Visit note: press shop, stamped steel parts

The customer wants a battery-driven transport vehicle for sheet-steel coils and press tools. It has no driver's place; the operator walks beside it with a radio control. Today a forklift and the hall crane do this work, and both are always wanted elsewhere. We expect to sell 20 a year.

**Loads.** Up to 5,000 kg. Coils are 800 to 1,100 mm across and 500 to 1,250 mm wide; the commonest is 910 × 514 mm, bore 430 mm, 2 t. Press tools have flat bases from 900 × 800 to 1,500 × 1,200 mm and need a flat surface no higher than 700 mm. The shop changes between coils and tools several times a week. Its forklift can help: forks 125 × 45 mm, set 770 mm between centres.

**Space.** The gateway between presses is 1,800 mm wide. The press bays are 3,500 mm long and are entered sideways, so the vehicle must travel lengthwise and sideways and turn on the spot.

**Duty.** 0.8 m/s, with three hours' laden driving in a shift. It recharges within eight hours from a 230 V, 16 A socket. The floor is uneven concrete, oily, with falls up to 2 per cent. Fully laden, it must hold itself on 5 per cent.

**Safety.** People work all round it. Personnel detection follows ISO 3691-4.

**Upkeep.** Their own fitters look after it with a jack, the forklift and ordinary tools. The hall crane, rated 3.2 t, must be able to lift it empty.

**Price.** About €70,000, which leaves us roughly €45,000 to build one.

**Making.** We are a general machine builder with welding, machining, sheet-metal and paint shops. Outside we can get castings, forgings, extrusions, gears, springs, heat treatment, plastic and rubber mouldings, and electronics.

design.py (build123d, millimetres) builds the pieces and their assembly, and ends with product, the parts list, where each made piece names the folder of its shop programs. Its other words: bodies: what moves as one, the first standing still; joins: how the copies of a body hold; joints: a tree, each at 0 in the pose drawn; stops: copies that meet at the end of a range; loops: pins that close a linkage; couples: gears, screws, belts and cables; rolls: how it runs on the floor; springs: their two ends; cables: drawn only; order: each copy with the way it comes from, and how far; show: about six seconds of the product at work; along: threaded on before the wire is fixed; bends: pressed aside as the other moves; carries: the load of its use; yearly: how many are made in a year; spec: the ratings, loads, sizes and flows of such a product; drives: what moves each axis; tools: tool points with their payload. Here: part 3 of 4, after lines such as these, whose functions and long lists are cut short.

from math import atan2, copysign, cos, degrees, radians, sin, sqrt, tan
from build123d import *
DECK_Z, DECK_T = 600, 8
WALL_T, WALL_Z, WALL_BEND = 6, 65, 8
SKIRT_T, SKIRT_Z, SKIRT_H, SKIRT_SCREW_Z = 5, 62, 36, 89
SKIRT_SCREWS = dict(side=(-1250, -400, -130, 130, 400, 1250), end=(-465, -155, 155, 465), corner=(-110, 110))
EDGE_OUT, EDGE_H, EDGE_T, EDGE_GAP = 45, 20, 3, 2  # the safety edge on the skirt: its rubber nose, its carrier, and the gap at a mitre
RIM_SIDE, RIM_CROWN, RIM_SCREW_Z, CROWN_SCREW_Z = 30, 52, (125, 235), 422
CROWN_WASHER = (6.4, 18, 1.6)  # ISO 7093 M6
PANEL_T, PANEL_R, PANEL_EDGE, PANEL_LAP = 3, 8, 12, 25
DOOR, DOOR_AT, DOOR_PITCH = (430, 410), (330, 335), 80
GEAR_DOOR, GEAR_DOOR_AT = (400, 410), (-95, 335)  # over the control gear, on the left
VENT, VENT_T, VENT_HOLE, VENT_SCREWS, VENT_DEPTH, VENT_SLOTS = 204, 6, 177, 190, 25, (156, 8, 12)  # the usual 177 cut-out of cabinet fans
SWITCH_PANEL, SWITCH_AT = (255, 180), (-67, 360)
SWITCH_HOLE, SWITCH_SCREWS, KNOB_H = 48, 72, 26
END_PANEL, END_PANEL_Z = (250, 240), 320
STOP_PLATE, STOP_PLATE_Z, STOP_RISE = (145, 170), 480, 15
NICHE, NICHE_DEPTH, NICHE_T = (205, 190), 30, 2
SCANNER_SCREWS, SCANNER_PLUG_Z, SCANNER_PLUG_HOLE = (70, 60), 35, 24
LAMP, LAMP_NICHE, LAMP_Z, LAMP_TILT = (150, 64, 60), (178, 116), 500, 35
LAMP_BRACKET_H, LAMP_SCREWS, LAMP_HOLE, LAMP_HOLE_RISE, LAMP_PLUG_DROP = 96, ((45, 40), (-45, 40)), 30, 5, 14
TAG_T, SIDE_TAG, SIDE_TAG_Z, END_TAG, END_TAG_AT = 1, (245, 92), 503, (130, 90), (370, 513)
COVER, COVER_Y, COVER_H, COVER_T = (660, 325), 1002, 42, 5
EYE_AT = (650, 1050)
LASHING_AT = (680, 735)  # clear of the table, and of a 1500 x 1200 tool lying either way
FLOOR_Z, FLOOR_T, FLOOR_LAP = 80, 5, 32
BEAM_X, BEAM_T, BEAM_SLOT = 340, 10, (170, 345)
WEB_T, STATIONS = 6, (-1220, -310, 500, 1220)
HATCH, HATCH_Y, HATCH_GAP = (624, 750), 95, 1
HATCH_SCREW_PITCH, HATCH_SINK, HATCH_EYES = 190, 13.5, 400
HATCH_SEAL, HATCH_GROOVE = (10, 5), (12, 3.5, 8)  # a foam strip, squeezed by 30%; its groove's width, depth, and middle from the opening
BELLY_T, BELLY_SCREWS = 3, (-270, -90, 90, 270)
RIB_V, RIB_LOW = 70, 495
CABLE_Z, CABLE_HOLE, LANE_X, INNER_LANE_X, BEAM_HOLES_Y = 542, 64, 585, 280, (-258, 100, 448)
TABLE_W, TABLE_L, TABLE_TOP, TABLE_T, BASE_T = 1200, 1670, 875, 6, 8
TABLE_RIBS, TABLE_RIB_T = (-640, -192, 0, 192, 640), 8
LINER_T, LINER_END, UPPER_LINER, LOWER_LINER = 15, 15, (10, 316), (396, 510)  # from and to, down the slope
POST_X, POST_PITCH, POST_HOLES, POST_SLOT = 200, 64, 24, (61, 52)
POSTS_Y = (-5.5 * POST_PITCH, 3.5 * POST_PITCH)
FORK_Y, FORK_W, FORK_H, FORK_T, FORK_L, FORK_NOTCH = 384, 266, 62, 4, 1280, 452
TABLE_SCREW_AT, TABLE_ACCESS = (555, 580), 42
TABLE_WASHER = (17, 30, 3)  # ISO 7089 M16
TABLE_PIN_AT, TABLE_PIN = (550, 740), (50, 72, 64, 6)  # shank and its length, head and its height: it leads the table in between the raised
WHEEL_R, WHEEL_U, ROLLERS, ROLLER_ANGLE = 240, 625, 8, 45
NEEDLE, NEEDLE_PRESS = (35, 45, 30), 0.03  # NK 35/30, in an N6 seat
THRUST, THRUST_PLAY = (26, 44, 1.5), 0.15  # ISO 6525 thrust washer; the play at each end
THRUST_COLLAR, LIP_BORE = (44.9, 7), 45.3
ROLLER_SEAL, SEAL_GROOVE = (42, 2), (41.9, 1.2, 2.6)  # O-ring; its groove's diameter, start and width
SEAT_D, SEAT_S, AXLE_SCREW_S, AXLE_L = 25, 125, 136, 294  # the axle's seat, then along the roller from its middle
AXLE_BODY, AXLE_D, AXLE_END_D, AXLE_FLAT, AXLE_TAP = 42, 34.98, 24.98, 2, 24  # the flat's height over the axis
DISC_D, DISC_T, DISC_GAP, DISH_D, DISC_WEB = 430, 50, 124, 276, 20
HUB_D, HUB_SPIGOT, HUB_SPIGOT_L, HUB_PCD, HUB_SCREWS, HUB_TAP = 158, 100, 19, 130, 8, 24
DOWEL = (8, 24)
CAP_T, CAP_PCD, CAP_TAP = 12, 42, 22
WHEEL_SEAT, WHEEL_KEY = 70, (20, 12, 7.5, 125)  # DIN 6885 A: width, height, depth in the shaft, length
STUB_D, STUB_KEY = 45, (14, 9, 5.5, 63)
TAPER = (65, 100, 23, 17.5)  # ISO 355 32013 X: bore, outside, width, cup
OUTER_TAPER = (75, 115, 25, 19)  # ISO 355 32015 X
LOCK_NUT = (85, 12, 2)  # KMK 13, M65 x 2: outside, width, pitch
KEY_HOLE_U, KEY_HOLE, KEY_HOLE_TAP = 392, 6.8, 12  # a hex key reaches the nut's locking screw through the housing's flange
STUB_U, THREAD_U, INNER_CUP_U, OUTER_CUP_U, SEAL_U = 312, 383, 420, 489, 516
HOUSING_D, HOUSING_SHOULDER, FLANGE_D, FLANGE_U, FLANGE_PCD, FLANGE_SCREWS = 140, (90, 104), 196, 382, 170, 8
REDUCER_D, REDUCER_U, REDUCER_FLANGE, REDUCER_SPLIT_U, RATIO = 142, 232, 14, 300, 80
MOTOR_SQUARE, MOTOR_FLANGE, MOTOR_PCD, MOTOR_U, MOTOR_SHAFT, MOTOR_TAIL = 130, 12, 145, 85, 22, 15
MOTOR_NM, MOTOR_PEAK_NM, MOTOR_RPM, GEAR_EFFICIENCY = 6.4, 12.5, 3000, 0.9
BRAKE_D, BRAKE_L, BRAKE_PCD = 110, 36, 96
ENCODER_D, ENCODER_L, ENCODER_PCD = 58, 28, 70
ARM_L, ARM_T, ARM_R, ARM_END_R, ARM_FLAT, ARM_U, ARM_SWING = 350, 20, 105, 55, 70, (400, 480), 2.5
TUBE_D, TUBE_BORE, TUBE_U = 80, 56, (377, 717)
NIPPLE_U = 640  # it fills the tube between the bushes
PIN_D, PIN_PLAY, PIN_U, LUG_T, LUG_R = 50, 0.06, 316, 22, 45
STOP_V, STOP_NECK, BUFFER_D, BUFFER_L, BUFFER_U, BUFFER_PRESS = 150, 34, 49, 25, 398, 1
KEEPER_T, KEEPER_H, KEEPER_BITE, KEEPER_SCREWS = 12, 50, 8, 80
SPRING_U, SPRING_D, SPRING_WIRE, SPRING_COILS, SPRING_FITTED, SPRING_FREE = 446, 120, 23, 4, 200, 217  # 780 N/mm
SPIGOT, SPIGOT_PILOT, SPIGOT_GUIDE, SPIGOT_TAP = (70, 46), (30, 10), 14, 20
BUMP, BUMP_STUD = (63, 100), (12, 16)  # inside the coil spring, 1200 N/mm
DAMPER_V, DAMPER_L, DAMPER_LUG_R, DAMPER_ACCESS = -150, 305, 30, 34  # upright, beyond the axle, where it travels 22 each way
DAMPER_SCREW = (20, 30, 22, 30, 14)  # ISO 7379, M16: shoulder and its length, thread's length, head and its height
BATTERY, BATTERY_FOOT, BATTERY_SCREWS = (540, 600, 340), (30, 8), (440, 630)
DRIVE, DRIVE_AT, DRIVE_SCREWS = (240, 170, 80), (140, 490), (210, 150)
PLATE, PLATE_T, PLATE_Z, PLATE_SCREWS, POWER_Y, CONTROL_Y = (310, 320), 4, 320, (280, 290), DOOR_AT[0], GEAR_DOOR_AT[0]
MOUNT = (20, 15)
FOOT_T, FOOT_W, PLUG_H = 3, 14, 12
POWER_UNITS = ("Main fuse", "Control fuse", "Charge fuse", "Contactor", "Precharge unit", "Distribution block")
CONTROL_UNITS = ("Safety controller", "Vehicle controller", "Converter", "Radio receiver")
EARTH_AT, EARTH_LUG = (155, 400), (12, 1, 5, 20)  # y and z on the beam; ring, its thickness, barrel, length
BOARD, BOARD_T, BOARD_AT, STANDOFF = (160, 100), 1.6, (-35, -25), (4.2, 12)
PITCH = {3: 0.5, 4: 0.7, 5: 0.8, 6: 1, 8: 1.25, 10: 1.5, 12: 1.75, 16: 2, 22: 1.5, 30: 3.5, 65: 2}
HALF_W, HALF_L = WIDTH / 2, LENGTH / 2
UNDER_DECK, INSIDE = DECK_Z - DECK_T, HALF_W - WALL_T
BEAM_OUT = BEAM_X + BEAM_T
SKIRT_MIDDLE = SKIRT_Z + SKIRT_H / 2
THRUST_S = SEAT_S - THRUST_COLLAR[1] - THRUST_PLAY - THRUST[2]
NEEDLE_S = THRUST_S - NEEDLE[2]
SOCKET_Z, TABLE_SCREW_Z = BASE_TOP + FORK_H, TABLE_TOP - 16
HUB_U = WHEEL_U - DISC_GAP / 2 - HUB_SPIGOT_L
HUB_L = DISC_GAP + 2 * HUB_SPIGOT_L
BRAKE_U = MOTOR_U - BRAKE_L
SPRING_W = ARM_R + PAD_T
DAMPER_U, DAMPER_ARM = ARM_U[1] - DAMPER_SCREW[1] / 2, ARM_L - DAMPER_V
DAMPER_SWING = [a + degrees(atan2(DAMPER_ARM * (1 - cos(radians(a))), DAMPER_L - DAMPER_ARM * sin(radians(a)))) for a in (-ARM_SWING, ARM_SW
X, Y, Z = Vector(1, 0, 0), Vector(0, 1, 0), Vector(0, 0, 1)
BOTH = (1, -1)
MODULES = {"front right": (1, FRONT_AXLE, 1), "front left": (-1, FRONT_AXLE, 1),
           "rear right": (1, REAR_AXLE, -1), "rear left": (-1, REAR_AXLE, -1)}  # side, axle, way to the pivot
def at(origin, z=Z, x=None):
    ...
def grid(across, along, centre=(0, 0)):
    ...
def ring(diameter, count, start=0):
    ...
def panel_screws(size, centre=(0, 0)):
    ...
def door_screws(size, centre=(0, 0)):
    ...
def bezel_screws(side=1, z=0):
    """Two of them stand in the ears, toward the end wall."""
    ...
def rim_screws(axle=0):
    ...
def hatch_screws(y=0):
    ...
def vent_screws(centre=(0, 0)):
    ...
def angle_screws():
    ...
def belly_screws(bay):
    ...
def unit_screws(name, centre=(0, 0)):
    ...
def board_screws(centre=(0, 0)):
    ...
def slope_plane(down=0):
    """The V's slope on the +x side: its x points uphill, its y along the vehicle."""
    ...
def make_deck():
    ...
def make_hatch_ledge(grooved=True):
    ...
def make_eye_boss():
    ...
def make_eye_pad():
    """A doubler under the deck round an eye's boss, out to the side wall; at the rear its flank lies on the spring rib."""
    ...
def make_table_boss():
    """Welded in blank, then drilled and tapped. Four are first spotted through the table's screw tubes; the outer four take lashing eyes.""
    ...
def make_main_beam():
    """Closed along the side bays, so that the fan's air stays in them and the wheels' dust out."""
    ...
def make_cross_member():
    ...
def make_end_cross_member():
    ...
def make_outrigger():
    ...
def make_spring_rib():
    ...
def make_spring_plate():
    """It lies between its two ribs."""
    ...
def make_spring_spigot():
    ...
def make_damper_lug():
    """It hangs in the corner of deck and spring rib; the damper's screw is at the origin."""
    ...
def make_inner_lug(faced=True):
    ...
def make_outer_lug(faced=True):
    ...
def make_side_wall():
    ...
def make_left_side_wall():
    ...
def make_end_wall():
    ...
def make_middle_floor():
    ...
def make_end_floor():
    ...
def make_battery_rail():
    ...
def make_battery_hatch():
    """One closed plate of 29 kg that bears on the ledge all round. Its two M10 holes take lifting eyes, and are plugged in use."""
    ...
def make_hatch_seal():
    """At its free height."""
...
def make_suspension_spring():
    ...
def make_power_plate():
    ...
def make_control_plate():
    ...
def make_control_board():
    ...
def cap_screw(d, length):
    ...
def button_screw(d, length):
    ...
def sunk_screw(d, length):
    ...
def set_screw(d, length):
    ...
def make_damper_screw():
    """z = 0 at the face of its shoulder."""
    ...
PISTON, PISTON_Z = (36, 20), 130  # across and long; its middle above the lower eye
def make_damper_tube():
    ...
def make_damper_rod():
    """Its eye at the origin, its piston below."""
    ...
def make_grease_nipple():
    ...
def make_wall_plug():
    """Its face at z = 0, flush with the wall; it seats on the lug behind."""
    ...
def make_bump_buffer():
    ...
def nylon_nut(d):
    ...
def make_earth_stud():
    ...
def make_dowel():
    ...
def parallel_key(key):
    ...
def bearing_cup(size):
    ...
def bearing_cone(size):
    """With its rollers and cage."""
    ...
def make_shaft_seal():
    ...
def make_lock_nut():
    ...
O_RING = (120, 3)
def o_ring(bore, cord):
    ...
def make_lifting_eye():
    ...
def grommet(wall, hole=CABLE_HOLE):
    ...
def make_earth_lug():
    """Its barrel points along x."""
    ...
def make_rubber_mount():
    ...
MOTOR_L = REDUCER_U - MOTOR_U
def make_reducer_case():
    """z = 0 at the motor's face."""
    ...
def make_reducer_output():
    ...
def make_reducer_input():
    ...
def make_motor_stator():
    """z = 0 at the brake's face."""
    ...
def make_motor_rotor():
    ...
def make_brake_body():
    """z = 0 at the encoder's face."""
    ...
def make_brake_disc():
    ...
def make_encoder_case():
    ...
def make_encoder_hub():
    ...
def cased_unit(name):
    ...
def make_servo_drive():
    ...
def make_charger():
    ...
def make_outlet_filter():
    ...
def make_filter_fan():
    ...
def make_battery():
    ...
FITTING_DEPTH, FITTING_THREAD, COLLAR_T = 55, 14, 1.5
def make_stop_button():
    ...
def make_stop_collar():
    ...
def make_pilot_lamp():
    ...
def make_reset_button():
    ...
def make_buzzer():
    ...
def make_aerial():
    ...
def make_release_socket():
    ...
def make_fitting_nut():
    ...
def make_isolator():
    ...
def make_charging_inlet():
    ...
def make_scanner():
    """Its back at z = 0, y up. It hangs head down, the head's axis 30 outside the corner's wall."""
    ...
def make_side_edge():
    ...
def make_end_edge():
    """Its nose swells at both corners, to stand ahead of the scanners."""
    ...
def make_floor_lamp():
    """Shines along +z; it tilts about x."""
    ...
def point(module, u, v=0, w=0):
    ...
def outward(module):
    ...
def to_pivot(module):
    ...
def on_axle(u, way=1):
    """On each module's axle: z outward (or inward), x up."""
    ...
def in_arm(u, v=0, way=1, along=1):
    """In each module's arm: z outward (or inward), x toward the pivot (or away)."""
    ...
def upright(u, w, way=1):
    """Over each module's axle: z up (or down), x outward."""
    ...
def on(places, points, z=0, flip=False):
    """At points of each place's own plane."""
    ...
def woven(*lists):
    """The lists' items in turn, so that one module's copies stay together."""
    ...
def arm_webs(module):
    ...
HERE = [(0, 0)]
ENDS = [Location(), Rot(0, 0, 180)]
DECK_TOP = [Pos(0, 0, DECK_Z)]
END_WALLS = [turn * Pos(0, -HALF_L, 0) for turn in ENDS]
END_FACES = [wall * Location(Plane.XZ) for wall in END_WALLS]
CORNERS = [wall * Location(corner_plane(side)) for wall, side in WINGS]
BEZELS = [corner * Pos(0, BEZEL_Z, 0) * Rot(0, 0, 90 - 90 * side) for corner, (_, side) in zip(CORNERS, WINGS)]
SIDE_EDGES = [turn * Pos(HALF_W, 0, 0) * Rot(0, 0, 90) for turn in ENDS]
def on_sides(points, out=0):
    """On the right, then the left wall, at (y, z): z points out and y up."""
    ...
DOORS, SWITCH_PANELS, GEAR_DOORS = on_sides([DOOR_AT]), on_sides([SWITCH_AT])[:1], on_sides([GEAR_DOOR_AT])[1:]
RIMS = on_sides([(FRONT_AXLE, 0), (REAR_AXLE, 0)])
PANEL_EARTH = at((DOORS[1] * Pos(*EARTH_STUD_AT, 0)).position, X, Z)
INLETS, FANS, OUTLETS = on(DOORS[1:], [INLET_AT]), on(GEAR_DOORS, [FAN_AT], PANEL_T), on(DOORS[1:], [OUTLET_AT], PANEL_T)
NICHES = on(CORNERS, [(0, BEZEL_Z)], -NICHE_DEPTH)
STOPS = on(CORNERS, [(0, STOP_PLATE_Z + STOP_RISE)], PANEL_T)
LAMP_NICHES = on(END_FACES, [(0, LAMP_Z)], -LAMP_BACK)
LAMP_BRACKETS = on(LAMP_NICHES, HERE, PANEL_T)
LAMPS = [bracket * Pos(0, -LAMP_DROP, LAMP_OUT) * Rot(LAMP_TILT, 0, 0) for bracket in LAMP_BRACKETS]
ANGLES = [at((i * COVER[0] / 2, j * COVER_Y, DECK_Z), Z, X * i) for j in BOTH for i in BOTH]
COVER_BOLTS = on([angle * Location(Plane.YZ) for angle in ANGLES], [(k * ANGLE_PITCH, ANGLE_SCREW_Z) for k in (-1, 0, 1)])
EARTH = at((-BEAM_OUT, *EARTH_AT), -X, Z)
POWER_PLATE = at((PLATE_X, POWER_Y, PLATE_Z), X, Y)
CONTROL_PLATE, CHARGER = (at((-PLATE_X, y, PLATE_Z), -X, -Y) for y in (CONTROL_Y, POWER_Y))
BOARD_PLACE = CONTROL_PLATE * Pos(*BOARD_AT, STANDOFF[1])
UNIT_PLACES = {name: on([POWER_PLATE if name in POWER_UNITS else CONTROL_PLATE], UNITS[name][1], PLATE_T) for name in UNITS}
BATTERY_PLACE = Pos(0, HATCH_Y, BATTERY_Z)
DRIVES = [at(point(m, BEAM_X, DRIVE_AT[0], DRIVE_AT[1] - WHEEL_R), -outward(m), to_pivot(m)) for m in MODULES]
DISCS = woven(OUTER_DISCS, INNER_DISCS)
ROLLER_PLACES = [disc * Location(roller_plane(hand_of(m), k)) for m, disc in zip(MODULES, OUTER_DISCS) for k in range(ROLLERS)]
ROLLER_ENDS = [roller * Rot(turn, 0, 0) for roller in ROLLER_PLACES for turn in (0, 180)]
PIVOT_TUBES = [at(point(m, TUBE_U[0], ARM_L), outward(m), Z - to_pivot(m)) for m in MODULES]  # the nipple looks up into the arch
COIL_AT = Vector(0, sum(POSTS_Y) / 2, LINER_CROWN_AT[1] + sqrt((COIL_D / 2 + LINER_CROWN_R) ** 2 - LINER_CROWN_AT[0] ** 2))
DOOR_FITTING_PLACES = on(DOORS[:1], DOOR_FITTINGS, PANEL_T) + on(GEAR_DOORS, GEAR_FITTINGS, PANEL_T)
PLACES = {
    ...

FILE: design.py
    "Outrigger": [at((0, y, 0), -Y * i, X * i) for i in BOTH for y in STATIONS],
    "Spring rib": [at((0, axle + j * RIB_V, 0), -Y * side, X * side) for side, axle, _ in MODULES.values() for j in BOTH],
    "Spring plate": upright(SPRING_U, SPRING_W + SPRING_FITTED),
    "Spring spigot": woven(upright(SPRING_U, SPRING_W + SPRING_FITTED, -1), upright(SPRING_U, SPRING_W)),
    "Damper lug": [at(point(m, ARM_U[1] + ARM_T / 2, DAMPER_V, DAMPER_L), to_pivot(m).cross(Z), to_pivot(m)) for m in MODULES],
    "Inner lug": in_arm(BEAM_OUT, (STOP_V + ARM_L) / 2),
    "Outer lug": in_arm(INSIDE, ARM_L, -1),
    **{name: [at((i * (HALF_W - WALL_T / 2), 0, 0), X, Y)] for name, i in zip(("Side wall", "Left side wall"), BOTH)},
    "End wall": END_WALLS,
    "Lamp niche": LAMP_NICHES,
    "Middle floor": [Pos(0, 0, FLOOR_Z - FLOOR_T)],
    "End floor": [turn * Pos(0, 0, FLOOR_Z - FLOOR_T) for turn in ENDS[::-1]],
    "Battery rail": [Pos(0, HATCH_Y, FLOOR_Z) * turn * Pos(0, BATTERY[1] / 2, 0) for turn in ENDS],
    # covers and trim
    "Battery hatch": [Pos(0, HATCH_Y, UNDER_DECK)],
    "Hatch seal": [Pos(0, HATCH_Y, UNDER_DECK - HATCH_GROOVE[1])],
    "Hatch screw": on(DECK_TOP, hatch_screws(HATCH_Y), -0.03),
    "Hatch plug": on([Pos(0, HATCH_Y, DECK_Z)], ring(HATCH_EYES, 2, 90)),
    "Front belly cover": [Pos(0, 0, FLOOR_Z - FLOOR_T - BELLY_T)],
    "Rear belly cover": [Pos(0, 0, FLOOR_Z - FLOOR_T - BELLY_T)],
    "Belly screw": on([Location()], belly_screws(0) + belly_screws(2), FLOOR_Z - FLOOR_T - BELLY_T, flip=True),
    "Raised cover": on(DECK_TOP, [(0, j * COVER_Y) for j in BOTH], COVER_H, flip=True),
    "Cover angle": ANGLES,
    "Cover screw": on(COVER_BOLTS, HERE, COVER_T),
    "Cover nut": on(COVER_BOLTS, HERE, -COVER_T, flip=True),
    "Angle screw": on(DECK_TOP, angle_screws(), COVER_T),
    "Lifting eye": on(DECK_TOP, grid(2 * EYE_AT[0], 2 * EYE_AT[1])),
    "Lashing plug": on(DECK_TOP, grid(2 * LASHING_AT[0], 2 * LASHING_AT[1])),
    "Side skirt": on_sides([(0, SKIRT_MIDDLE)], SKIRT_T / 2),
    "End skirt": END_WALLS,
    "Side edge": SIDE_EDGES,

    "End edge": END_WALLS,
    "Skirt screw": on_sides([(y, SKIRT_SCREW_Z) for y in SKIRT_SCREWS["side"]], SKIRT_T + EDGE_T)
    + on(END_FACES, [(x, SKIRT_SCREW_Z) for x in SKIRT_SCREWS["end"]], SKIRT_T + EDGE_T) + on(CORNERS, [(s, SKIRT_SCREW_Z) for s in SKIRT_SCREWS["corner"]], SKIRT_T + EDGE_T),
    "Wall plug": in_arm(HALF_W, ARM_L),
    "Arch rim": RIMS,
    "Rim screw": on(RIMS, rim_screws(), PANEL_T),
    "Crown washer": on(RIMS, [(0, CROWN_SCREW_Z)], PANEL_T),
    "Crown screw": on(RIMS, [(0, CROWN_SCREW_Z)], PANEL_T + CROWN_WASHER[2]),
    "Control door": DOORS[:1],
    "Charger door": DOORS[1:],
    "Gear door": GEAR_DOORS,
    "Door screw": on(DOORS, door_screws(DOOR), PANEL_T) + on(GEAR_DOORS, door_screws(GEAR_DOOR), PANEL_T),
    "Switch panel": SWITCH_PANELS,
    "End panel": on(END_FACES, [(0, END_PANEL_Z)]),
    "Stop plate": on(CORNERS, [(0, STOP_PLATE_Z)]),
    "Scanner bezel": BEZELS,
    "Scanner niche": NICHES,
    "Panel screw": on(SWITCH_PANELS, panel_screws(SWITCH_PANEL), PANEL_T) + on(END_FACES, panel_screws(END_PANEL, (0, END_PANEL_Z)), PANEL_T)
    + on(CORNERS, panel_screws(STOP_PLATE, (0, STOP_PLATE_Z)), PANEL_T) + on(BEZELS, bezel_screws(), PANEL_T),
    "Lamp bracket": LAMP_BRACKETS,
    "Bracket screw": on(LAMP_BRACKETS, LAMP_SCREWS, PANEL_T),
    "Rating plate": on_sides([(SWITCH_AT[0], SIDE_TAG_Z)])[:1],
    "Type plate": on(END_FACES[:1], [END_TAG_AT]),
    # V table
    "Table base": DECK_TOP,
    "Table pin": on(DECK_TOP, grid(2 * TABLE_PIN_AT[0], 2 * TABLE_PIN_AT[1]), BASE_T),
    "Screw tube": on(DECK_TOP, grid(2 * TABLE_SCREW_AT[0], 2 * TABLE_SCREW_AT[1]), BASE_T),
    "Table end": [at((0, j * (TABLE_L - TABLE_T) / 2, 0), -Y, X) for j in BOTH],
    "Table rib": [at((0, y, 0), -Y, X) for y in TABLE_RIBS],
    "Fork channel": on(DECK_TOP, [(0, j * FORK_Y) for j in BOTH], BASE_T + FORK_H, flip=True),
    "Table shell": ENDS,
    "Pocket rib": [turn * at((0, j * FORK_Y, 0), -Y, X) for turn in ENDS for j in BOTH],
    "Socket bar": [turn * Pos(POST_X, 0, SOCKET_Z) for turn in ENDS],
    "Upper liner": [turn * Location(slope_plane(sum(UPPER_LINER) / 2)) for turn in ENDS],
    "Lower liner": [turn * Location(slope_plane(sum(LOWER_LINER) / 2)) for turn in ENDS],
    "Table washer": on(DECK_TOP, grid(2 * TABLE_SCREW_AT[0], 2 * TABLE_SCREW_AT[1]), TABLE_SCREW_Z - TABLE_WASHER[2] - DECK_Z),
    "Table screw": on(DECK_TOP, grid(2 * TABLE_SCREW_AT[0], 2 * TABLE_SCREW_AT[1]), TABLE_SCREW_Z - DECK_Z),
    "Post": on(DECK_TOP, [(i * POST_X, y) for y in POSTS_Y for i in BOTH], BASE_T),
    "Coil": [at(COIL_AT, -Y, X)],
    # swing arms
    "Inner arm plate": in_arm(ARM_U[0]),
    "Outer arm plate": in_arm(ARM_U[1]),
    "Arm web": [place for m in MODULES for place in arm_webs(m)],
    "Spring pad": upright(SPRING_U, ARM_R),
    "Pivot tube": PIVOT_TUBES,
    "Grease nipple": [tube * at((TUBE_D / 2, 0, NIPPLE_U - TUBE_U[0]), X) for tube in PIVOT_TUBES],
    "Pivot bush": woven(in_arm(TUBE_U[0], ARM_L), in_arm(TUBE_U[1], ARM_L, -1)),
    "Pivot pin": in_arm(PIN_U, ARM_L, along=-1),
    "Stop pin": in_arm(PIN_U, STOP_V),
    "Buffer sleeve": in_arm(BUFFER_U, STOP_V),
    "Keeper plate": in_arm(BEAM_X, (STOP_V + ARM_L) / 2, -1),
    "Keeper screw": on(in_arm(BEAM_X, (STOP_V + ARM_L) / 2, -1), ring(KEEPER_SCREWS, 2), KEEPER_T),
    "Suspension spring": upright(SPRING_U, SPRING_W),
    "Bump buffer": upright(SPRING_U, SPRING_W + SPRING_FITTED - SPIGOT[1], -1),
    "Damper tube": [at(point(m, DAMPER_U, DAMPER_V), Z, Y) for m in MODULES],
    "Damper rod": [at(point(m, DAMPER_U, DAMPER_V, DAMPER_L), Z, Y) for m in MODULES],
    "Damper screw": [at(point(m, ARM_U[1], DAMPER_V, w), -outward(m)) for m in MODULES for w in (0, DAMPER_L)],
    # wheel bearings and drives
    "Bearing housing": on_axle(FLANGE_U),
    "Housing plug": [at(point(m, KEY_HOLE_U, 0, 1 - FLANGE_D / 2), -Z) for m in MODULES],
    **{name: on_axle(INNER_CUP_U, -1) for name in ("Bearing cup", "Bearing cone")},
    **{name: on_axle(OUTER_CUP_U) for name in ("Outer bearing cup", "Outer bearing cone")},
    "Shaft seal": on_axle(SEAL_U),
    "Wheel shaft": on_axle(STUB_U),
    "Lock nut": on_axle(INNER_CUP_U - TAPER[2], -1),
    **{name: [at(point(m, STUB_U + middle, 0, seat / 2 - key[2]), Z, X) for m in MODULES] for name, (key, seat, middle) in zip(("Reducer key", "Wheel key"), KEYSEATS)},
    "Flange O-ring": on_axle(FLANGE_U - 1.15),
    **{name: on_axle(REDUCER_U) for name in ("Reducer case", "Reducer output", "Reducer input")},
    "Flange screw": on(on_axle(FLANGE_U - REDUCER_FLANGE, -1), ring(FLANGE_PCD, FLANGE_SCREWS, 180 / FLANGE_SCREWS)),
    **{name: on_axle(MOTOR_U) for name in ("Motor stator", "Motor rotor")},
    "Motor screw": on(on_axle(REDUCER_U - MOTOR_FLANGE, -1), ring(MOTOR_PCD, 4, 45)),
    **{name: on_axle(BRAKE_U) for name in ("Brake body", "Brake disc")},
    "Brake screw": on(on_axle(BRAKE_U, -1), ring(BRAKE_PCD, 3, 60)),
    **{name: on_axle(BRAKE_U - ENCODER_L) for name in ("Encoder case", "Encoder hub")},
    "Encoder screw": on(on_axle(BRAKE_U - 3, -1), ring(ENCODER_PCD, 2, 90)),
    # wheels: like hands stand diagonally opposite
    "Hub": on_axle(HUB_U),
    "Right disc": DISCS[:2] + DISCS[6:],
    "Left disc": DISCS[2:6],
    "Disc dowel": on(DISCS, [(HUB_PCD / 2, 0)], -DOWEL[1] / 2),
    "Disc screw": on(DISCS, ring(HUB_PCD, HUB_SCREWS, 180 / HUB_SCREWS), DISC_WEB),
    "Hub cap": on_axle(HUB_U + HUB_L),
    "Cap screw": on(on_axle(HUB_U + HUB_L), ring(CAP_PCD, 3, 60), CAP_T),
    **{name: ROLLER_PLACES for name in ("Roller core", "Roller tread", "Roller axle")},
    "Needle bearing": on(ROLLER_ENDS, HERE, NEEDLE_S),
    "Thrust bearing": on(ROLLER_ENDS, HERE, THRUST_S),
    "Thrust collar": on(ROLLER_ENDS, HERE, SEAT_S - THRUST_COLLAR[1]),
    "Roller seal": on(ROLLER_ENDS, HERE, SEAT_S - THRUST_COLLAR[1] + SEAL_GROOVE[1] + SEAL_GROOVE[2] / 2),
    "Axle screw": [end * at((AXLE_FLAT, 0, AXLE_SCREW_S), X) for end in ROLLER_ENDS],
    # electrics
    "Beam grommet": [at((i * (BEAM_X + BEAM_T / 2), y, CABLE_Z), X) for i in BOTH for y in BEAM_HOLES_Y],
    "Web grommet": [at((i * LANE_X, y, CABLE_Z), Y) for i in BOTH for y in STATIONS]
    + [at((side * LANE_X, axle + j * RIB_V, CABLE_Z), Y * j) for side, axle, _ in MODULES.values() for j in BOTH]
    + [at((i * INNER_LANE_X, y, CABLE_Z), Y) for y in STATIONS[1:3] for i in BOTH],
    "Lamp grommet": on(LAMP_NICHES, [(0, LAMP_HOLE_RISE)], PANEL_T / 2),
    "Earth lug": [EARTH, PANEL_EARTH],
    "Earth stud": on([PANEL_EARTH], HERE, -PANEL_T),
    "Earth nut": on([PANEL_EARTH], HERE, EARTH_LUG[1]),
    "Earth screw": on([EARTH], HERE, EARTH_LUG[1]),
    "Battery": [BATTERY_PLACE],
    "Battery screw": on([BATTERY_PLACE], grid(*BATTERY_SCREWS), BATTERY_FOOT[1]),
    "Servo drive": DRIVES,
    "Drive screw": on(DRIVES, grid(*DRIVE_SCREWS), FOOT_T),
    "Rubber mount": on([POWER_PLATE, CONTROL_PLATE, CHARGER], grid(*PLATE_SCREWS), -MOUNT[1]),
    "Plate screw": on([POWER_PLATE, CONTROL_PLATE], grid(*PLATE_SCREWS), PLATE_T) + on([CHARGER], grid(*PLATE_SCREWS), FOOT_T),
    "Power plate": [POWER_PLATE],
    "Control plate": [CONTROL_PLATE],
    "Charger": [CHARGER],
    **UNIT_PLACES,
    "Power unit screw": [p for name in POWER_UNITS for p in on(UNIT_PLACES[name], unit_screws(name), FOOT_T)],
    "Control unit screw": [p for name in CONTROL_UNITS for p in on(UNIT_PLACES[name], unit_screws(name), FOOT_T)],
    "Standoff": on([CONTROL_PLATE], board_screws(BOARD_AT)),
    "Control board": [BOARD_PLACE],
    "Board screw": on([BOARD_PLACE], board_screws(), BOARD_T),
    "Isolator": SWITCH_PANELS,
    "Charging inlet": INLETS,
    "Switch screw": on(SWITCH_PANELS + INLETS, ring(SWITCH_SCREWS, 2), PANEL_T),
    "Filter fan": FANS,
    "Outlet filter": OUTLETS,
    "Vent screw": on(FANS + OUTLETS, vent_screws(), VENT_T),
    **{name: [place] for name, place in zip(("Pilot lamp", "Reset button", "Buzzer", "Aerial", "Release socket"), DOOR_FITTING_PLACES)},
    "Stop collar": STOPS,
    "Stop button": on(STOPS, HERE, COLLAR_T),
    "Fitting nut": on(STOPS + DOOR_FITTING_PLACES, HERE, -PANEL_T, flip=True),
    "Scanner": on(NICHES, HERE, NICHE_T),
    "Scanner screw": on(NICHES, grid(*SCANNER_SCREWS), flip=True),
    "Floor lamp": LAMPS,
    "Lamp screw": [lamp * at((i * (LAMP[0] / 2 + PANEL_T), 0, 0), X * i) for lamp in LAMPS for i in BOTH],
}


def copies(name, piece):
    return [place * piece for place in PLACES[name]]


if __name__ == "__main__":
    assembly = Compound(children=[
        *copies("Deck", make_deck()),  # Deck
        *copies("Hatch ledge", make_hatch_ledge()),  # Hatch ledge
        *copies("Eye boss", make_eye_boss()),  # Eye boss
        *copies("Eye pad", make_eye_pad()),  # Eye pad
        *copies("Table boss", make_table_boss()),  # Table boss
        *copies("Main beam", make_main_beam()),  # Main beam
        *copies("Cross member", make_cross_member()),  # Cross member
        *copies("End cross member", make_end_cross_member()),  # End cross member
        *copies("Outrigger", make_outrigger()),  # Outrigger
        *copies("Spring rib", make_spring_rib()),  # Spring rib
        *copies("Spring plate", make_spring_plate()),  # Spring plate
        *copies("Spring spigot", make_spring_spigot()),  # Spring spigot
        *copies("Damper lug", make_damper_lug()),  # Damper lug
        *copies("Inner lug", make_inner_lug()),  # Inner lug
        *copies("Outer lug", make_outer_lug()),  # Outer lug
        *copies("Side wall", make_side_wall()),  # Side wall
        *copies("Left side wall", make_left_side_wall()),  # Left side wall
        *copies("End wall", make_end_wall()),  # End wall
        *copies("Lamp niche", make_lamp_niche()),  # Lamp niche
        *copies("Middle floor", make_middle_floor()),  # Middle floor
        *copies("End floor", make_end_floor()),  # End floor
        *copies("Battery rail", make_battery_rail()),  # Battery rail
        *copies("Battery hatch", make_battery_hatch()),  # Battery hatch
        *copies("Hatch seal", make_hatch_seal()),  # Hatch seal
        *copies("Hatch screw", sunk_screw(6, 16)),  # Hatch screw
        *copies("Hatch plug", set_screw(10, 8)),  # Hatch plug
        *copies("Front belly cover", make_front_belly_cover()),  # Front belly cover
        *copies("Rear belly cover", make_rear_belly_cover()),  # Rear belly cover
        *copies("Belly screw", button_screw(5, 8)),  # Belly screw
        *copies("Raised cover", make_raised_cover()),  # Raised cover
        *copies("Cover angle", make_cover_angle()),  # Cover angle
        *copies("Cover screw", button_screw(8, 20)),  # Cover screw
        *copies("Cover nut", nylon_nut(8)),  # Cover nut
        *copies("Angle screw", button_screw(8, 14)),  # Angle screw
        *copies("Lifting eye", make_lifting_eye()),  # Lifting eye
        *copies("Lashing plug", set_screw(16, 20)),  # Lashing plug
        *copies("Side skirt", make_side_skirt()),  # Side skirt
        *copies("End skirt", make_end_skirt()),  # End skirt
        *copies("Side edge", make_side_edge()),  # Side edge
        *copies("End edge", make_end_edge()),  # End edge
        *copies("Skirt screw", button_screw(6, 16)),  # Skirt screw
        *copies("Wall plug", make_wall_plug()),  # Wall plug
        *copies("Arch rim", make_arch_rim()),  # Arch rim
        *copies("Rim screw", button_screw(6, 10)),  # Rim screw
        *copies("Crown washer", sleeve(*CROWN_WASHER)),  # Crown washer
        *copies("Crown screw", button_screw(6, 12)),  # Crown screw
        *copies("Control door", make_control_door()),  # Control door
        *copies("Charger door", make_charger_door()),  # Charger door
        *copies("Gear door", make_gear_door()),  # Gear door
        *copies("Door screw", button_screw(6, 10)),  # Door screw
        *copies("Switch panel", make_switch_panel()),  # Switch panel
        *copies("End panel", make_end_panel()),  # End panel
        *copies("Stop plate", make_stop_plate()),  # Stop plate
        *copies("Scanner bezel", make_scanner_bezel()),  # Scanner bezel
        *copies("Scanner niche", make_scanner_niche()),  # Scanner niche
        *copies("Panel screw", button_screw(6, 10)),  # Panel screw
        *copies("Lamp bracket", make_lamp_bracket()),  # Lamp bracket
        *copies("Bracket screw", button_screw(5, 8)),  # Bracket screw
        *copies("Rating plate", make_rating_plate()),  # Rating plate
        *copies("Type plate", make_type_plate()),  # Type plate
        *copies("Table base", make_table_base()),  # Table base
        *copies("Table pin", make_table_pin()),  # Table pin
        *copies("Screw tube", make_screw_tube()),  # Screw tube
        *copies("Table end", make_table_end()),  # Table end
        *copies("Table rib", make_table_rib()),  # Table rib
        *copies("Fork channel", make_fork_channel()),  # Fork channel
        *copies("Table shell", make_table_shell()),  # Table shell
        *copies("Pocket rib", make_pocket_rib()),  # Pocket rib
        *copies("Socket bar", make_socket_bar()),  # Socket bar
        *copies("Upper liner", make_upper_liner()),  # Upper liner
        *copies("Lower liner", make_lower_liner()),  # Lower liner
        *copies("Table washer", sleeve(*TABLE_WASHER)),  # Table washer
        *copies("Table screw", cap_screw(16, 280)),  # Table screw
        *copies("Post", make_post()),  # Post
        *copies("Coil", make_coil()),  # Coil
        *copies("Inner arm plate", make_inner_arm_plate()),  # Inner arm plate
        *copies("Outer arm plate", make_outer_arm_plate()),  # Outer arm plate
        *copies("Arm web", make_arm_web()),  # Arm web
        *copies("Spring pad", make_spring_pad()),  # Spring pad
        *copies("Pivot tube", make_pivot_tube()),  # Pivot tube
        *copies("Grease nipple", make_grease_nipple()),  # Grease nipple
        *copies("Pivot bush", make_pivot_bush()),  # Pivot bush
        *copies("Pivot pin", make_pivot_pin()),  # Pivot pin
        *copies("Stop pin", make_stop_pin()),  # Stop pin
        *copies("Buffer sleeve", make_buffer_sleeve()),  # Buffer sleeve
        *copies("Keeper plate", make_keeper_plate()),  # Keeper plate
        *copies("Keeper screw", cap_screw(8, 20)),  # Keeper screw
        *copies("Suspension spring", make_suspension_spring()),  # Suspension spring
        *copies("Bump buffer", make_bump_buffer()),  # Bump buffer
        *copies("Damper tube", make_damper_tube()),  # Damper tube
        *copies("Damper rod", make_damper_rod()),  # Damper rod
        *copies("Damper screw", make_damper_screw()),  # Damper screw
        *copies("Bearing housing", make_bearing_housing()),  # Bearing housing
        *copies("Housing plug", set_screw(8, 8)),  # Housing plug
        *copies("Bearing cup", bearing_cup(TAPER)),  # Bearing cup
        *copies("Bearing cone", bearing_cone(TAPER)),  # Bearing cone
        *copies("Outer bearing cup", bearing_cup(OUTER_TAPER)),  # Outer bearing cup
        *copies("Outer bearing cone", bearing_cone(OUTER_TAPER)),  # Outer bearing cone
        *copies("Shaft seal", make_shaft_seal()),  # Shaft seal
        *copies("Wheel shaft", make_wheel_shaft()),  # Wheel shaft
        *copies("Lock nut", make_lock_nut()),  # Lock nut
        *copies("Reducer key", parallel_key(STUB_KEY)),  # Reducer key
        *copies("Wheel key", parallel_key(WHEEL_KEY)),  # Wheel key
        *copies("Flange O-ring", o_ring(*O_RING)),  # Flange O-ring
        *copies("Reducer case", make_reducer_case()),  # Reducer case
        *copies("Reducer output", make_reducer_output()),  # Reducer output
        *copies("Reducer input", make_reducer_input()),  # Reducer input
        *copies("Flange screw", cap_screw(12, 50)),  # Flange screw
        *copies("Motor stator", make_motor_stator()),  # Motor stator
        *copies("Motor rotor", make_motor_rotor()),  # Motor rotor
        *copies("Motor screw", cap_screw(8, 25)),  # Motor screw
        *copies("Brake body", make_brake_body()),  # Brake body
        *copies("Brake disc", make_brake_disc()),  # Brake disc
        *copies("Brake screw", cap_screw(5, 45)),  # Brake screw
        *copies("Encoder case", make_encoder_case()),  # Encoder case
        *copies("Encoder hub", make_encoder_hub()),  # Encoder hub
        *copies("Encoder screw", cap_screw(4, 10)),  # Encoder screw
        *copies("Hub", make_hub()),  # Hub
        *copies("Right disc", make_right_disc()),  # Right disc
        *copies("Left disc", make_left_disc()),  # Left disc
        *copies("Disc dowel", make_dowel()),  # Disc dowel
        *copies("Disc screw", cap_screw(12, 40)),  # Disc screw
        *copies("Hub cap", make_hub_cap()),  # Hub cap
        *copies("Cap screw", cap_screw(10, 30)),  # Cap screw
        *copies("Roller core", make_roller_core()),  # Roller core
        *copies("Roller tread", make_roller_tread()),  # Roller tread
        *copies("Roller axle", make_roller_axle()),  # Roller axle
        *copies("Needle bearing", sleeve(*NEEDLE)),  # Needle bearing
        *copies("Thrust bearing", sleeve(*THRUST)),  # Thrust bearing
        *copies("Thrust collar", make_thrust_collar()),  # Thrust collar
        *copies("Roller seal", o_ring(*ROLLER_SEAL)),  # Roller seal
        *copies("Axle screw", button_screw(10, 35)),  # Axle screw
        *copies("Beam grommet", grommet(BEAM_T)),  # Beam grommet
        *copies("Web grommet", grommet(WEB_T)),  # Web grommet
        *copies("Lamp grommet", grommet(PANEL_T, LAMP_HOLE)),  # Lamp grommet
        *copies("Earth lug", make_earth_lug()),  # Earth lug
        *copies("Earth stud", make_earth_stud()),  # Earth stud
        *copies("Earth nut", nylon_nut(6)),  # Earth nut
        *copies("Earth screw", cap_screw(6, 10)),  # Earth screw
        *copies("Battery", make_battery()),  # Battery
        *copies("Battery screw", cap_screw(10, 20)),  # Battery screw
        *copies("Servo drive", make_servo_drive()),  # Servo drive
        *copies("Drive screw", cap_screw(6, 12)),  # Drive screw
        *copies("Rubber mount", make_rubber_mount()),  # Rubber mount
        *copies("Plate screw", cap_screw(6, 10)),  # Plate screw
        *copies("Power plate", make_power_plate()),  # Power plate
        *copies("Control plate", make_control_plate()),  # Control plate
        *copies("Charger", make_charger()),  # Charger
        *copies("Main fuse", cased_unit("Main fuse")),  # Main fuse
        *copies("Control fuse", cased_unit("Control fuse")),  # Control fuse
        *copies("Charge fuse", cased_unit("Charge fuse")),  # Charge fuse
        *copies("Contactor", cased_unit("Contactor")),  # Contactor
        *copies("Precharge unit", cased_unit("Precharge unit")),  # Precharge unit
        *copies("Distribution block", cased_unit("Distribution block")),  # Distribution block
        *copies("Safety controller", cased_unit("Safety controller")),  # Safety controller
        *copies("Vehicle controller", cased_unit("Vehicle controller")),  # Vehicle controller
        *copies("Converter", cased_unit("Converter")),  # Converter
        *copies("Radio receiver", cased_unit("Radio receiver")),  # Radio receiver
        *copies("Power unit screw", cap_screw(4, 8)),  # Power unit screw
        *copies("Control unit screw", cap_screw(4, 8)),  # Control unit screw
        *copies("Standoff", sleeve(3, *STANDOFF)),  # Standoff
        *copies("Control board", make_control_board()),  # Control board
        *copies("Board screw", button_screw(3, 6)),  # Board screw
        *copies("Isolator", make_isolator()),  # Isolator
        *copies("Charging inlet", make_charging_inlet()),  # Charging inlet
        *copies("Switch screw", button_screw(6, 12)),  # Switch screw
        *copies("Filter fan", make_filter_fan()),  # Filter fan
        *copies("Outlet filter", make_outlet_filter()),  # Outlet filter
        *copies("Vent screw", button_screw(5, 10)),  # Vent screw
        *copies("Pilot lamp", make_pilot_lamp()),  # Pilot lamp
        *copies("Reset button", make_reset_button()),  # Reset button
        *copies("Buzzer", make_buzzer()),  # Buzzer
        *copies("Aerial", make_aerial()),  # Aerial
        *copies("Release socket", make_release_socket()),  # Release socket
        *copies("Stop collar", make_stop_collar()),  # Stop collar
        *copies("Stop button", make_stop_button()),  # Stop button
        *copies("Fitting nut", make_fitting_nut()),  # Fitting nut
        *copies("Scanner", make_scanner()),  # Scanner
        *copies("Scanner screw", cap_screw(5, 10)),  # Scanner screw
        *copies("Floor lamp", make_floor_lamp()),  # Floor lamp
        *copies("Lamp screw", button_screw(8, 12)),  # Lamp screw
    ])


# ================================================================ pieces
YELLOW, BLACK, WHITE, ZINC, DARK = "#f2a007 paint", "#161616 paint", "white paint", "zinc steel", "blackened steel"
S235, S355, C45, CRMO = "mild steel S235", "structural steel S355", "steel C45", "alloy steel 42CrMo4"
MADE = {
    (S355, YELLOW): ("Deck", "Hatch ledge", "Eye boss", "Eye pad", "Table boss", "Main beam", "Cross member", "End cross member", "Battery hatch",
                     "Table base", "Table pin", "Table end", "Table rib", "Pocket rib", "Socket bar", "Screw tube"),
    (S355, BLACK): ("Outrigger", "Spring rib", "Spring plate", "Spring spigot", "Damper lug", "Inner lug", "Outer lug", "Inner arm plate",
                    "Outer arm plate", "Arm web", "Spring pad", "Pivot tube", "Side skirt"),
    (S235, YELLOW): ("Side wall", "Left side wall", "End wall", "Raised cover", "Fork channel", "Table shell"),
    (S235, BLACK): ("Middle floor", "End floor", "Battery rail", "Front belly cover", "Rear belly cover", "Cover angle", "End skirt",
                    "Arch rim", "Control door", "Charger door", "Gear door", "Switch panel", "End panel", "Stop plate",
                    "Scanner bezel", "Scanner niche", "Lamp niche", "Lamp bracket"),
    (S235, ZINC): ("Keeper plate", "Power plate", "Control plate"),
    (CRMO, YELLOW): ("Post",),
    (CRMO, "steel"): ("Wheel shaft", "Pivot pin"),
    (CRMO, DARK): ("Stop pin",),
    (C45, DARK): ("Bearing housing", "Hub", "Thrust collar"),
    (C45, "steel"): ("Roller core",),
    (C45, ZINC): ("Hub cap",),
    ("case-hardening steel 16MnCr5", "steel"): ("Roller axle",),
    ("aluminium 6061-T6", "#1c1c1e paint"): ("Right disc", "Left disc"),
    ("aluminium 5052-H32", WHITE): ("Rating plate", "Type plate"),
    ("phosphor bronze", "bronze"): ("Pivot bush",),  # the bushes are bearing bronze CuSn12, greased
    ("rubber", "#202022 rubber"): ("Roller tread",),  # polyurethane rubber (AU, as Vulkollan), 95 Shore A, cured on the primed core
    ("rubber NBR", "#4b535a rubber"): ("Upper liner", "Lower liner"),  # 80 Shore A
    ("TPU", "black plastic"): ("Buffer sleeve",),
    ("spring steel", BLACK): ("Suspension spring",),
    ("FR4", "green plastic"): ("Control board",),
}

# Screws into tapped holes are set with medium-strength threadlocker, which also seals those of the hatch;
# the disc screws, which bear on aluminium, and the axle screws at 40 Nm. The lashing plugs are greased instead
STANDARD = {
    "ISO7380 M6x10": ("Rim screw", "Door screw", "Panel screw"), "ISO7380 M6x12": ("Switch screw", "Crown screw"),
    "ISO7380 M6x16": ("Skirt screw",), "ISO7380 M10x35": ("Axle screw",), "ISO4026 M8x8": ("Housing plug",), "ORING 42x2": ("Roller seal",),
    "ISO7380 M5x8": ("Belly screw", "Bracket screw"), "ISO7380 M8x12": ("Lamp screw",), "ISO7380 M8x14": ("Angle screw",), "ISO7380 M8x20": ("Cover screw",),
    "ISO7040 M6": ("Earth nut",), "STUD M6x12": ("Earth stud",), "ISO7380 M5x10": ("Vent screw",), "ISO4026 M10x8": ("Hatch plug",), "ISO4026 M16x20": ("Lashing plug",), "ISO7089 M16": ("Table washer",),
    "ISO7040 M8": ("Cover nut",), "ISO7380 M3x6": ("Board screw",), "ISO10642 M6x16": ("Hatch screw",), "ISO4762 M16x280": ("Table screw",),
    "ISO4762 M12x50": ("Flange screw",), "ISO4762 M12x40": ("Disc screw",), "ISO4762 M10x30": ("Cap screw",), "ISO4762 M10x20": ("Battery screw",),
    "ISO4762 M8x25": ("Motor screw",), "ISO4762 M8x20": ("Keeper screw",), "ISO4762 M6x12": ("Drive screw",), "ISO4762 M6x10": ("Plate screw", "Earth screw"),
    "ISO4762 M5x45": ("Brake screw",), "ISO4762 M5x10": ("Scanner screw",), "ISO4762 M4x10": ("Encoder screw",),
    "ISO4762 M4x8": ("Power unit screw", "Control unit screw"), "ISO2338 8x24": ("Disc dowel",), "STANDOFF M3x12": ("Standoff",), "ORING 120x3": ("Flange O-ring",),
}
BRIGHT_SCREWS = ("Skirt screw", "Crown screw", "Cover screw", "Angle screw", "Cap screw", "Hatch screw", "Belly screw", "Axle screw",
                 "Door screw", "Panel screw", "Rim screw")


def thread(d, start, end, points=HERE, male=False):
    return [{"male": male, "d": d, "pitch": PITCH[d], "from": [x, y, start], "to": [x, y, end]} for x, y in points]


def bought(name, finish, grams=None, material="steel", **more):
    return {"bought": name, "finish": finish, "material": material, **({"grams": grams} if grams else {}), **more}


REDUCER = "planetary gearbox 142 frame 80:1, 600 Nm rated, 960 Nm peak, keyed hollow output"
MOTOR = "brushless servo motor 130 frame 48 V 2 kW 3000 rpm"
BRAKE = "spring-applied brake 24 V 20 W 10 Nm"
ENCODER = "hollow-shaft safety encoder 58 mm 5 V 1024 pulses, with a second, isolated sin/cos output"
DAMPER = "hydraulic telescopic damper 20 kNs/m both ways, blow-off 3 kN, stroke 50, bushed eyes 20"
TAPER_BEARING, OUTER_BEARING = "taper roller bearing 32013 X", "taper roller bearing 32015 X"
SAFETY_EDGE = "pressure-sensitive safety edge ISO 13856-2, 20 x 45, 25 overtravel, on its aluminium carrier"
GREY_CASE, BLACK_CASE = "grey plastic", "black plastic"
FITTING = dict(material="PA6-GF30", threads=thread(22, 0, -FITTING_THREAD, male=True))
REAR_SCREWS = dict(material="PA6-GF30 V0", threads=thread(6, 0, -12, ring(SWITCH_SCREWS, 2)))
BOUGHT = {
    "Coil": bought("steel coil 910 x 514", "galvanised steel", prop=True),
    "Lifting eye": bought("lifting eye bolt DIN 580 M30", ZINC, threads=thread(30, 0, -45, male=True)),
    "Side edge": bought(SAFETY_EDGE + ", straight", "black rubber", 2300, "aluminium"),
    "End edge": bought(SAFETY_EDGE + ", with two mitres and foam corners", "black rubber", 1750, "aluminium"),
    "Wall plug": bought("flush rubber blanking plug for a 52 hole", "#f2a007 rubber", material="rubber EPDM"),
    "Grease nipple": bought("grease nipple DIN 71412 A M6", ZINC, threads=thread(6, 0, -5.5, male=True)),
    "Bump buffer": bought("polyurethane rubber buffer 63 x 100, 95 Shore A, with M12 stud", "#8a3b1c rubber", 400, "rubber",
                          threads=thread(BUMP_STUD[0], 0, -BUMP_STUD[1], male=True)),
    "Damper tube": bought(DAMPER, BLACK, 1900),
    "Damper rod": bought(DAMPER, "chrome", 600),
    "Damper screw": bought("shoulder screw ISO 7379 20 x 30, M16", DARK, threads=thread(16, 0, -DAMPER_SCREW[2], male=True)),
    "Hatch seal": bought("self-adhesive closed-cell NBR foam strip 10 x 5, its ends bonded", "black rubber", material="foam"),
    "Crown washer": bought("large washer ISO 7093 M6", ZINC),
    "Needle bearing": bought("needle roller bearing NK 35/30", "steel", 110),
    "Thrust bearing": bought("steel-backed PTFE thrust washer ISO 6525 26 x 44 x 1.5", "steel", 11),
    "Bearing cup": bought(TAPER_BEARING, "steel", 210),
    "Bearing cone": bought(TAPER_BEARING, "steel", 420),
    "Outer bearing cup": bought(OUTER_BEARING, "steel", 300),
    "Outer bearing cone": bought(OUTER_BEARING, "steel", 610),
    "Shaft seal": bought("radial shaft seal DIN 3760 95 x 120 x 12", "black rubber", 70, "rubber NBR"),
    "Lock nut": bought("bearing lock nut KMK 13, M65 x 2, with locking screw", "steel", threads=thread(65, 0, LOCK_NUT[1])),
    "Reducer key": bought("parallel key DIN 6885 A 14 x 9 x 63", "steel"),
    "Wheel key": bought("parallel key DIN 6885 A 20 x 12 x 125", "steel"),
    "Reducer case": bought(REDUCER, "dark grey paint", 12500, threads=thread(8, 0, 18, ring(MOTOR_PCD, 4, 45))),
    "Reducer output": bought(REDUCER, "steel", 1400),
    "Reducer input": bought(REDUCER, "steel", 600),
    "Motor stator": bought(MOTOR, BLACK, 5800, "aluminium", threads=thread(5, 0, 12, ring(BRAKE_PCD, 3, 60))),
    "Motor rotor": bought(MOTOR, "steel", 2600),
    "Brake body": bought(BRAKE, ZINC, 1700, threads=thread(4, 0, 10, ring(ENCODER_PCD, 2, 90))),
    "Brake disc": bought(BRAKE, DARK, 150),
    "Encoder case": bought(ENCODER, "aluminium", 200, "aluminium"),
    "Encoder hub": bought(ENCODER, "steel", 50),
    "Beam grommet": bought("rubber grommet 64 x 56 for a 10 mm wall", "black rubber", material="rubber EPDM"),
    "Web grommet": bought("rubber grommet 64 x 56 for a 6 mm wall", "black rubber", material="rubber EPDM"),
    "Lamp grommet": bought("rubber grommet 30 x 22 for a 3 mm wall", "black rubber", material="rubber EPDM"),
    "Earth lug": bought("toothed earth ring terminal M6, 2.5 mm2", ZINC),
    "Rubber mount": bought("anti-vibration mount 20 x 15 M6, stud and bush", DARK, 20, threads=thread(6, 0, -10, male=True) + thread(6, MOUNT[1], MOUNT[1] - 9)),
    "Battery": bought("LiFePO4 battery 48 V 300 Ah with BMS protection, pack fuse and thermistors", "dark grey paint", 150000),
    "Servo drive": bought("servo drive 48 V 50 A, 100 A peak, CAN, safe torque off", "aluminium", 2600, "aluminium"),
    "Charger": bought("battery charger 230 V to 48 V 50 A with fuse, on switch and 24 V fan output", "aluminium", 8000, "aluminium"),
    "Filter fan": bought("cabinet filter fan 24 V 8 W, 105 m3/h, IP54, for a 177 cut-out", BLACK_CASE, 900, "ABS V0"),
    "Outlet filter": bought("cabinet outlet filter, IP54, for a 177 cut-out", BLACK_CASE, 300, "ABS V0"),
    "Main fuse": bought("fuse 80 V 250 A in its holder", BLACK_CASE, 350, "PA6-GF30 V0"),
    "Control fuse": bought("fuse 80 V 10 A in its holder", BLACK_CASE, 80, "PA6-GF30 V0"),
    "Charge fuse": bought("fuse 80 V 63 A in its holder", BLACK_CASE, 150, "PA6-GF30 V0"),
    "Contactor": bought("DC contactor 80 V 400 A, coil 24 V, with mirror contact", BLACK_CASE, 900, "PA6-GF30 V0"),
    "Precharge unit": bought("precharge relay and resistor 48 V 22 ohm", GREY_CASE, 150, "PA6-GF30 V0"),
    "Distribution block": bought("distribution block 80 V with four 63 A fuses and minus bar", BLACK_CASE, 1100, "PA6-GF30 V0"),
    "Safety controller": bought("safety controller 24 V, two channels, CAN, with safe speed, direction and distance monitoring of four encoders"
                                " and four two-pole safe brake outputs", "yellow plastic", 1400, "PC V0"),
    "Vehicle controller": bought("programmable vehicle motion controller 24 V, two CANopen buses", GREY_CASE, 500, "PC V0"),
    "Converter": bought("isolated DC converter 48 V to 24 V 300 W with input fuse and two fused outputs", "aluminium", 600, "aluminium"),
    "Radio receiver": bought("radio control receiver 24 V, CAN, with two safety stop relays", GREY_CASE, 300, "PC V0"),
    "Isolator": bought("battery isolator switch 80 V 400 A", "light grey plastic", 900, **REAR_SCREWS),
    "Charging inlet": bought("mains inlet 230 V 16 A with earth, switch and plug-present contact", GREY_CASE, 400, **REAR_SCREWS),
    "Pilot lamp": bought("LED pilot lamp 22 mm 24 V", "white plastic", 40, **FITTING),
    "Reset button": bought("push button 22 mm 24 V", "white plastic", 50, **FITTING),
    "Buzzer": bought("panel buzzer 22 mm 24 V", "light grey plastic", 40, **FITTING),
    "Aerial": bought("puck aerial 22 mm", BLACK_CASE, 60, **FITTING),
    "Release socket": bought("panel socket 22 mm, 8 poles, 24 V, with cap", BLACK_CASE, 50, **FITTING),
    "Stop button": bought("emergency stop button 22 mm, two break contacts", "#c0281e plastic", 80, **FITTING),
    "Stop collar": bought("emergency stop legend ring 60 mm", "#d9cdb0 plastic", material="PC"),
    "Fitting nut": bought("panel nut M22 x 1.5", ZINC, threads=thread(22, 0, 6)),
    "Scanner": bought("safety laser scanner 24 V 7 W, 275 degrees", "#10161f plastic", 1400, "aluminium", threads=thread(5, 0, 10, grid(*SCANNER_SCREWS))),
    "Floor lamp": bought("red LED floor spot 24 V 10 W", "#232b36 paint", 700, "aluminium",
                         threads=[{"male": False, "d": 8, "pitch": PITCH[8], "from": [i * LAMP[0] / 2, 0, 0], "to": [i * (LAMP[0] / 2 - 12), 0, 0]} for i in BOTH]),
}
PIECES = {
    **{name: {"folder": name.lower().replace(" ", "_"), "material": material, "finish": finish} for (material, finish), names in MADE.items() for name in names},
    **{name: {"bought": standard, **({"finish": ZINC} if name in BRIGHT_SCREWS else {})} for standard, names in STANDARD.items() for name in names},
    **BOUGHT,
}
PIECES["Wheel shaft"]["threads"] = thread(65, THREAD_U - STUB_U, INNER_CUP_U - TAPER[2] - STUB_U, male=True)


# ================================================================ bodies, joints and joins
def every(*names):
    return [f"{name}-{k + 1}" for name in names for k in range(len(PLACES[name]))]


def share(k, parts, *names):
    """The k-th of so many equal shares of each piece's copies."""
    return [copy for name in names for n in [len(PLACES[name]) // parts] for copy in every(name)[k * n:(k + 1) * n]]


def of_module(k, *names):
    return share(k, len(MODULES), *names)


def of_roller(r, *names):
    return share(r, len(ROLLER_PLACES), *names)


def rollers_of(k):
    return range(k * ROLLERS, (k + 1) * ROLLERS)


def discs_of(k):
    """Outer, then inner."""
    return (every("Right disc")[:2] + every("Left disc") + every("Right disc")[2:])[2 * k:2 * k + 2]


def joined(kind, these, those):
    return [[a, b, kind] for a in these for b in those]


def paired(kind, these, those):
    return [[a, b, kind] for a, b in zip(these, those)]


def axis_of(place):
    return list(place.z_axis.direction)


BODIES, JOINTS, JOINS, COUPLES, STOPS_AT, SPRINGS, BUMPS, DRIVEN, LOOPS = {"frame": every("Deck")}, [], [], [], [], [], [], [], []
BEAMS, SIDES, END_PLATES = every("Main beam"), every("Side wall", "Left side wall"), every("End wall")

# MAG welds throughout
JOINS += joined("weld", every("Deck"), every("Hatch ledge", "Eye boss", "Eye pad", "Table boss", "Main beam", "Cross member", "End cross member", "Outrigger",
                                             "Spring rib", "Damper lug", "Side wall", "Left side wall", "End wall"))
for others in (every("Eye boss"), 2 * SIDES, share(1, 2, "Spring rib")[::2]):
    JOINS += paired("weld", every("Eye pad"), others)
JOINS += joined("weld", BEAMS, every("Cross member", "End cross member", "End wall", "Middle floor", "End floor"))
JOINS += joined("weld", every("Middle floor"), every("Battery rail") + SIDES) + paired("weld", every("End floor"), END_PLATES)
JOINS += joined("weld", SIDES, END_PLATES) + paired("weld", every("Scanner bezel"), every("Scanner niche")) + paired("weld", END_PLATES, every("Lamp niche"))
for k in range(2):
    JOINS += joined("weld", [BEAMS[k], SIDES[k]], share(k, 2, "Outrigger")) + joined("weld", every("Middle floor"), share(k, 2, "Outrigger")[1:3])
    JOINS += joined("glue", share(k, 2, "Table shell"), share(k, 2, "Upper liner", "Lower liner"))
    JOINS += joined("weld", share(k, 2, "Table shell"), share(k, 2, "Socket bar", "Pocket rib"))
    JOINS += joined("snap", [BEAMS[k]], share(k, 2, "Beam grommet"))
JOINS += paired("snap", every("Web grommet"), every("Outrigger", "Spring rib") + woven(every("Cross member"), every("Cross member")))
JOINS += paired("snap", every("Lamp grommet"), every("Lamp niche")) + [["Earth stud-1", "Charger door-1", "press"], ["Hatch seal-1", "Hatch ledge-1", "glue"]]
JOINS += joined("weld", every("Table base"), every("Table pin", "Screw tube", "Table end", "Table rib", "Fork channel", "Table shell"))
JOINS += joined("weld", every("Table shell"), every("Table end", "Table rib"))
JOINS += joined("rests", every("Post"), every("Table base")) + joined("rests", every("Coil"), every("Upper liner"))
JOINS += [["Rating plate-1", SIDES[0], "glue"], ["Type plate-1", END_PLATES[0], "glue"]] + joined("press", every("Standoff"), every("Control plate"))

for k, m in enumerate(MODULES):
    arm, wheel, rotor, damper, rod = (f"{m} {name}" for name in ("arm", "wheel", "rotor", "damper", "damper rod"))
    inner, outer, pad, tube, spring_plate, housing, shaft, hub = of_module(
        k, "Inner arm plate", "Outer arm plate", "Spring pad", "Pivot tube", "Spring plate", "Bearing housing", "Wheel shaft", "Hub")
    upper_spigot, lower_spigot = of_module(k, "Spring spigot")
    BODIES[arm] = [lower_spigot, of_module(k, "Damper screw")[0]] + of_module(
        k, "Inner arm plate", "Outer arm plate", "Arm web", "Spring pad", "Pivot tube", "Pivot bush", "Grease nipple", "Bearing housing", "Housing plug", "Bearing cup",
        "Outer bearing cup", "Shaft seal", "Flange O-ring", "Reducer case", "Flange screw", "Motor stator", "Motor screw", "Brake body", "Brake screw", "Encoder case", "Encoder screw")
    BODIES[wheel] = discs_of(k) + of_module(k, "Wheel shaft", "Bearing cone", "Outer bearing cone", "Lock nut", "Reducer key", "Wheel key", "Reducer output", "Hub", "Disc dowel",
                                            "Disc screw", "Hub cap", "Cap screw", "Roller axle", "Thrust collar", "Roller seal", "Axle screw")
    BODIES[rotor] = of_module(k, "Motor rotor", "Reducer input", "Brake disc", "Encoder hub")
    BODIES[damper], BODIES[rod] = of_module(k, "Damper tube"), of_module(k, "Damper rod")
    # An arm's positive angle lifts its wheel; a wheel's drives the vehicle toward the front
    JOINTS += [
        {"name": arm, "type": "hinge", "on": "frame", "moves": arm, "at": point(m, sum(TUBE_U) / 2, ARM_L), "axis": X * -MODULES[m][2], "range": [-ARM_SWING, ARM_SWING]},
        {"name": wheel, "type": "hinge", "on": arm, "moves": wheel, "at": point(m, WHEEL_U), "axis": X},
        {"name": rotor, "type": "hinge", "on": arm, "moves": rotor, "at": point(m, MOTOR_U + MOTOR_L / 2), "axis": X},
        {"name": damper, "type": "hinge", "on": arm, "moves": damper, "at": point(m, DAMPER_U, DAMPER_V), "axis": X * MODULES[m][2], "range": DAMPER_SWING},
        {"name": rod, "type": "slide", "on": damper, "moves": rod, "at": point(m, DAMPER_U, DAMPER_V, PISTON_Z), "axis": Z},
    ]
    LOOPS.append({"between": [rod, "frame"], "at": point(m, DAMPER_U, DAMPER_V, DAMPER_L), "axis": X})
    COUPLES.append({"follows": rotor, "drive": wheel, "ratio": RATIO, "between": of_module(k, "Reducer input", "Reducer output"), "unit": True})
    STOPS_AT += [{"joint": arm, "at": i * ARM_SWING, "between": of_module(k, "Inner arm plate", "Buffer sleeve")} for i in BOTH]
    SPRINGS.append({"copy": of_module(k, "Suspension spring")[0], "from": [arm, point(m, SPRING_U, 0, SPRING_W)], "to": ["frame", point(m, SPRING_U, 0, SPRING_W + SPRING_FITTED)]})
    BUMPS.append([*of_module(k, "Bump buffer"), lower_spigot])
    DRIVEN.append({"joint": wheel, "by": of_module(k, "Motor stator", "Motor rotor"), "rated": round(MOTOR_NM * RATIO * GEAR_EFFICIENCY),
                   "peak": round(MOTOR_PEAK_NM * RATIO * GEAR_EFFICIENCY), "speed": MOTOR_RPM * 6 / RATIO, "brake": True})
    JOINS += joined("weld", [BEAMS[k % 2]], of_module(k, "Inner lug", "Spring rib", "Spring plate")) + joined("weld", [SIDES[k % 2]], of_module(k, "Outer lug", "Spring rib"))
    JOINS += joined("weld", [spring_plate], [upper_spigot] + of_module(k, "Spring rib")) + [[pad, lower_spigot, "weld"]]
    JOINS += joined("weld", of_module(k, "Damper lug"), [of_module(k, "Spring rib")[MODULES[m][2] > 0]])
    JOINS += joined("weld", [inner, outer], [pad, tube] + of_module(k, "Arm web")) + joined("press", [tube], of_module(k, "Pivot bush"))
    # The seal's rubber rim is sold 0.3 oversize and is drawn at its bore's size
    JOINS += joined("press", [housing], of_module(k, "Bearing cup", "Outer bearing cup", "Shaft seal"))
    JOINS += joined("press", [shaft], of_module(k, "Bearing cone", "Outer bearing cone")) + joined("press", [SIDES[k % 2]], of_module(k, "Wall plug"))
    JOINS += joined("press", [hub], of_module(k, "Disc dowel")) + [[*of_module(k, "Stop pin", "Buffer sleeve"), "press"]]
    for r in rollers_of(k):
        roller = f"{m} roller {r % ROLLERS + 1}"
        BODIES[roller] = of_roller(r, "Roller core", "Roller tread", "Needle bearing", "Thrust bearing")
        JOINTS.append({"name": roller, "type": "hinge", "on": wheel, "moves": roller, "at": ROLLER_PLACES[r].position, "axis": axis_of(ROLLER_PLACES[r])})
        JOINS += [[*of_roller(r, "Roller tread", "Roller core"), "overmould"]] + joined("press", of_roller(r, "Roller core"), of_roller(r, "Needle bearing"))


# ================================================================ order of assembly
def put(names, way=None, travel=60):
    return {"put": names, **({"from": list(way), "travel": travel} if way else {})}


def led(names, *moves):
    return {"put": names, "path": [list(move) for move in moves]}


def place_of(copy):
    name, _, number = copy.rpartition("-")
    return PLACES[name][int(number) - 1]


def along_z(names, travel=60, way=1):
    """Each copy comes along its own z; those that come the same way share a step."""
    steps = {}
    for copy in names:
        steps.setdefault(tuple(round(c * way, 6) + 0 for c in axis_of(place_of(copy))), []).append(copy)
    return [put(group, direction, travel) for direction, group in steps.items()]


def built(name, steps, way, travel):
    return [{"group": name, "steps": steps}, put(["@" + name], way, travel)]
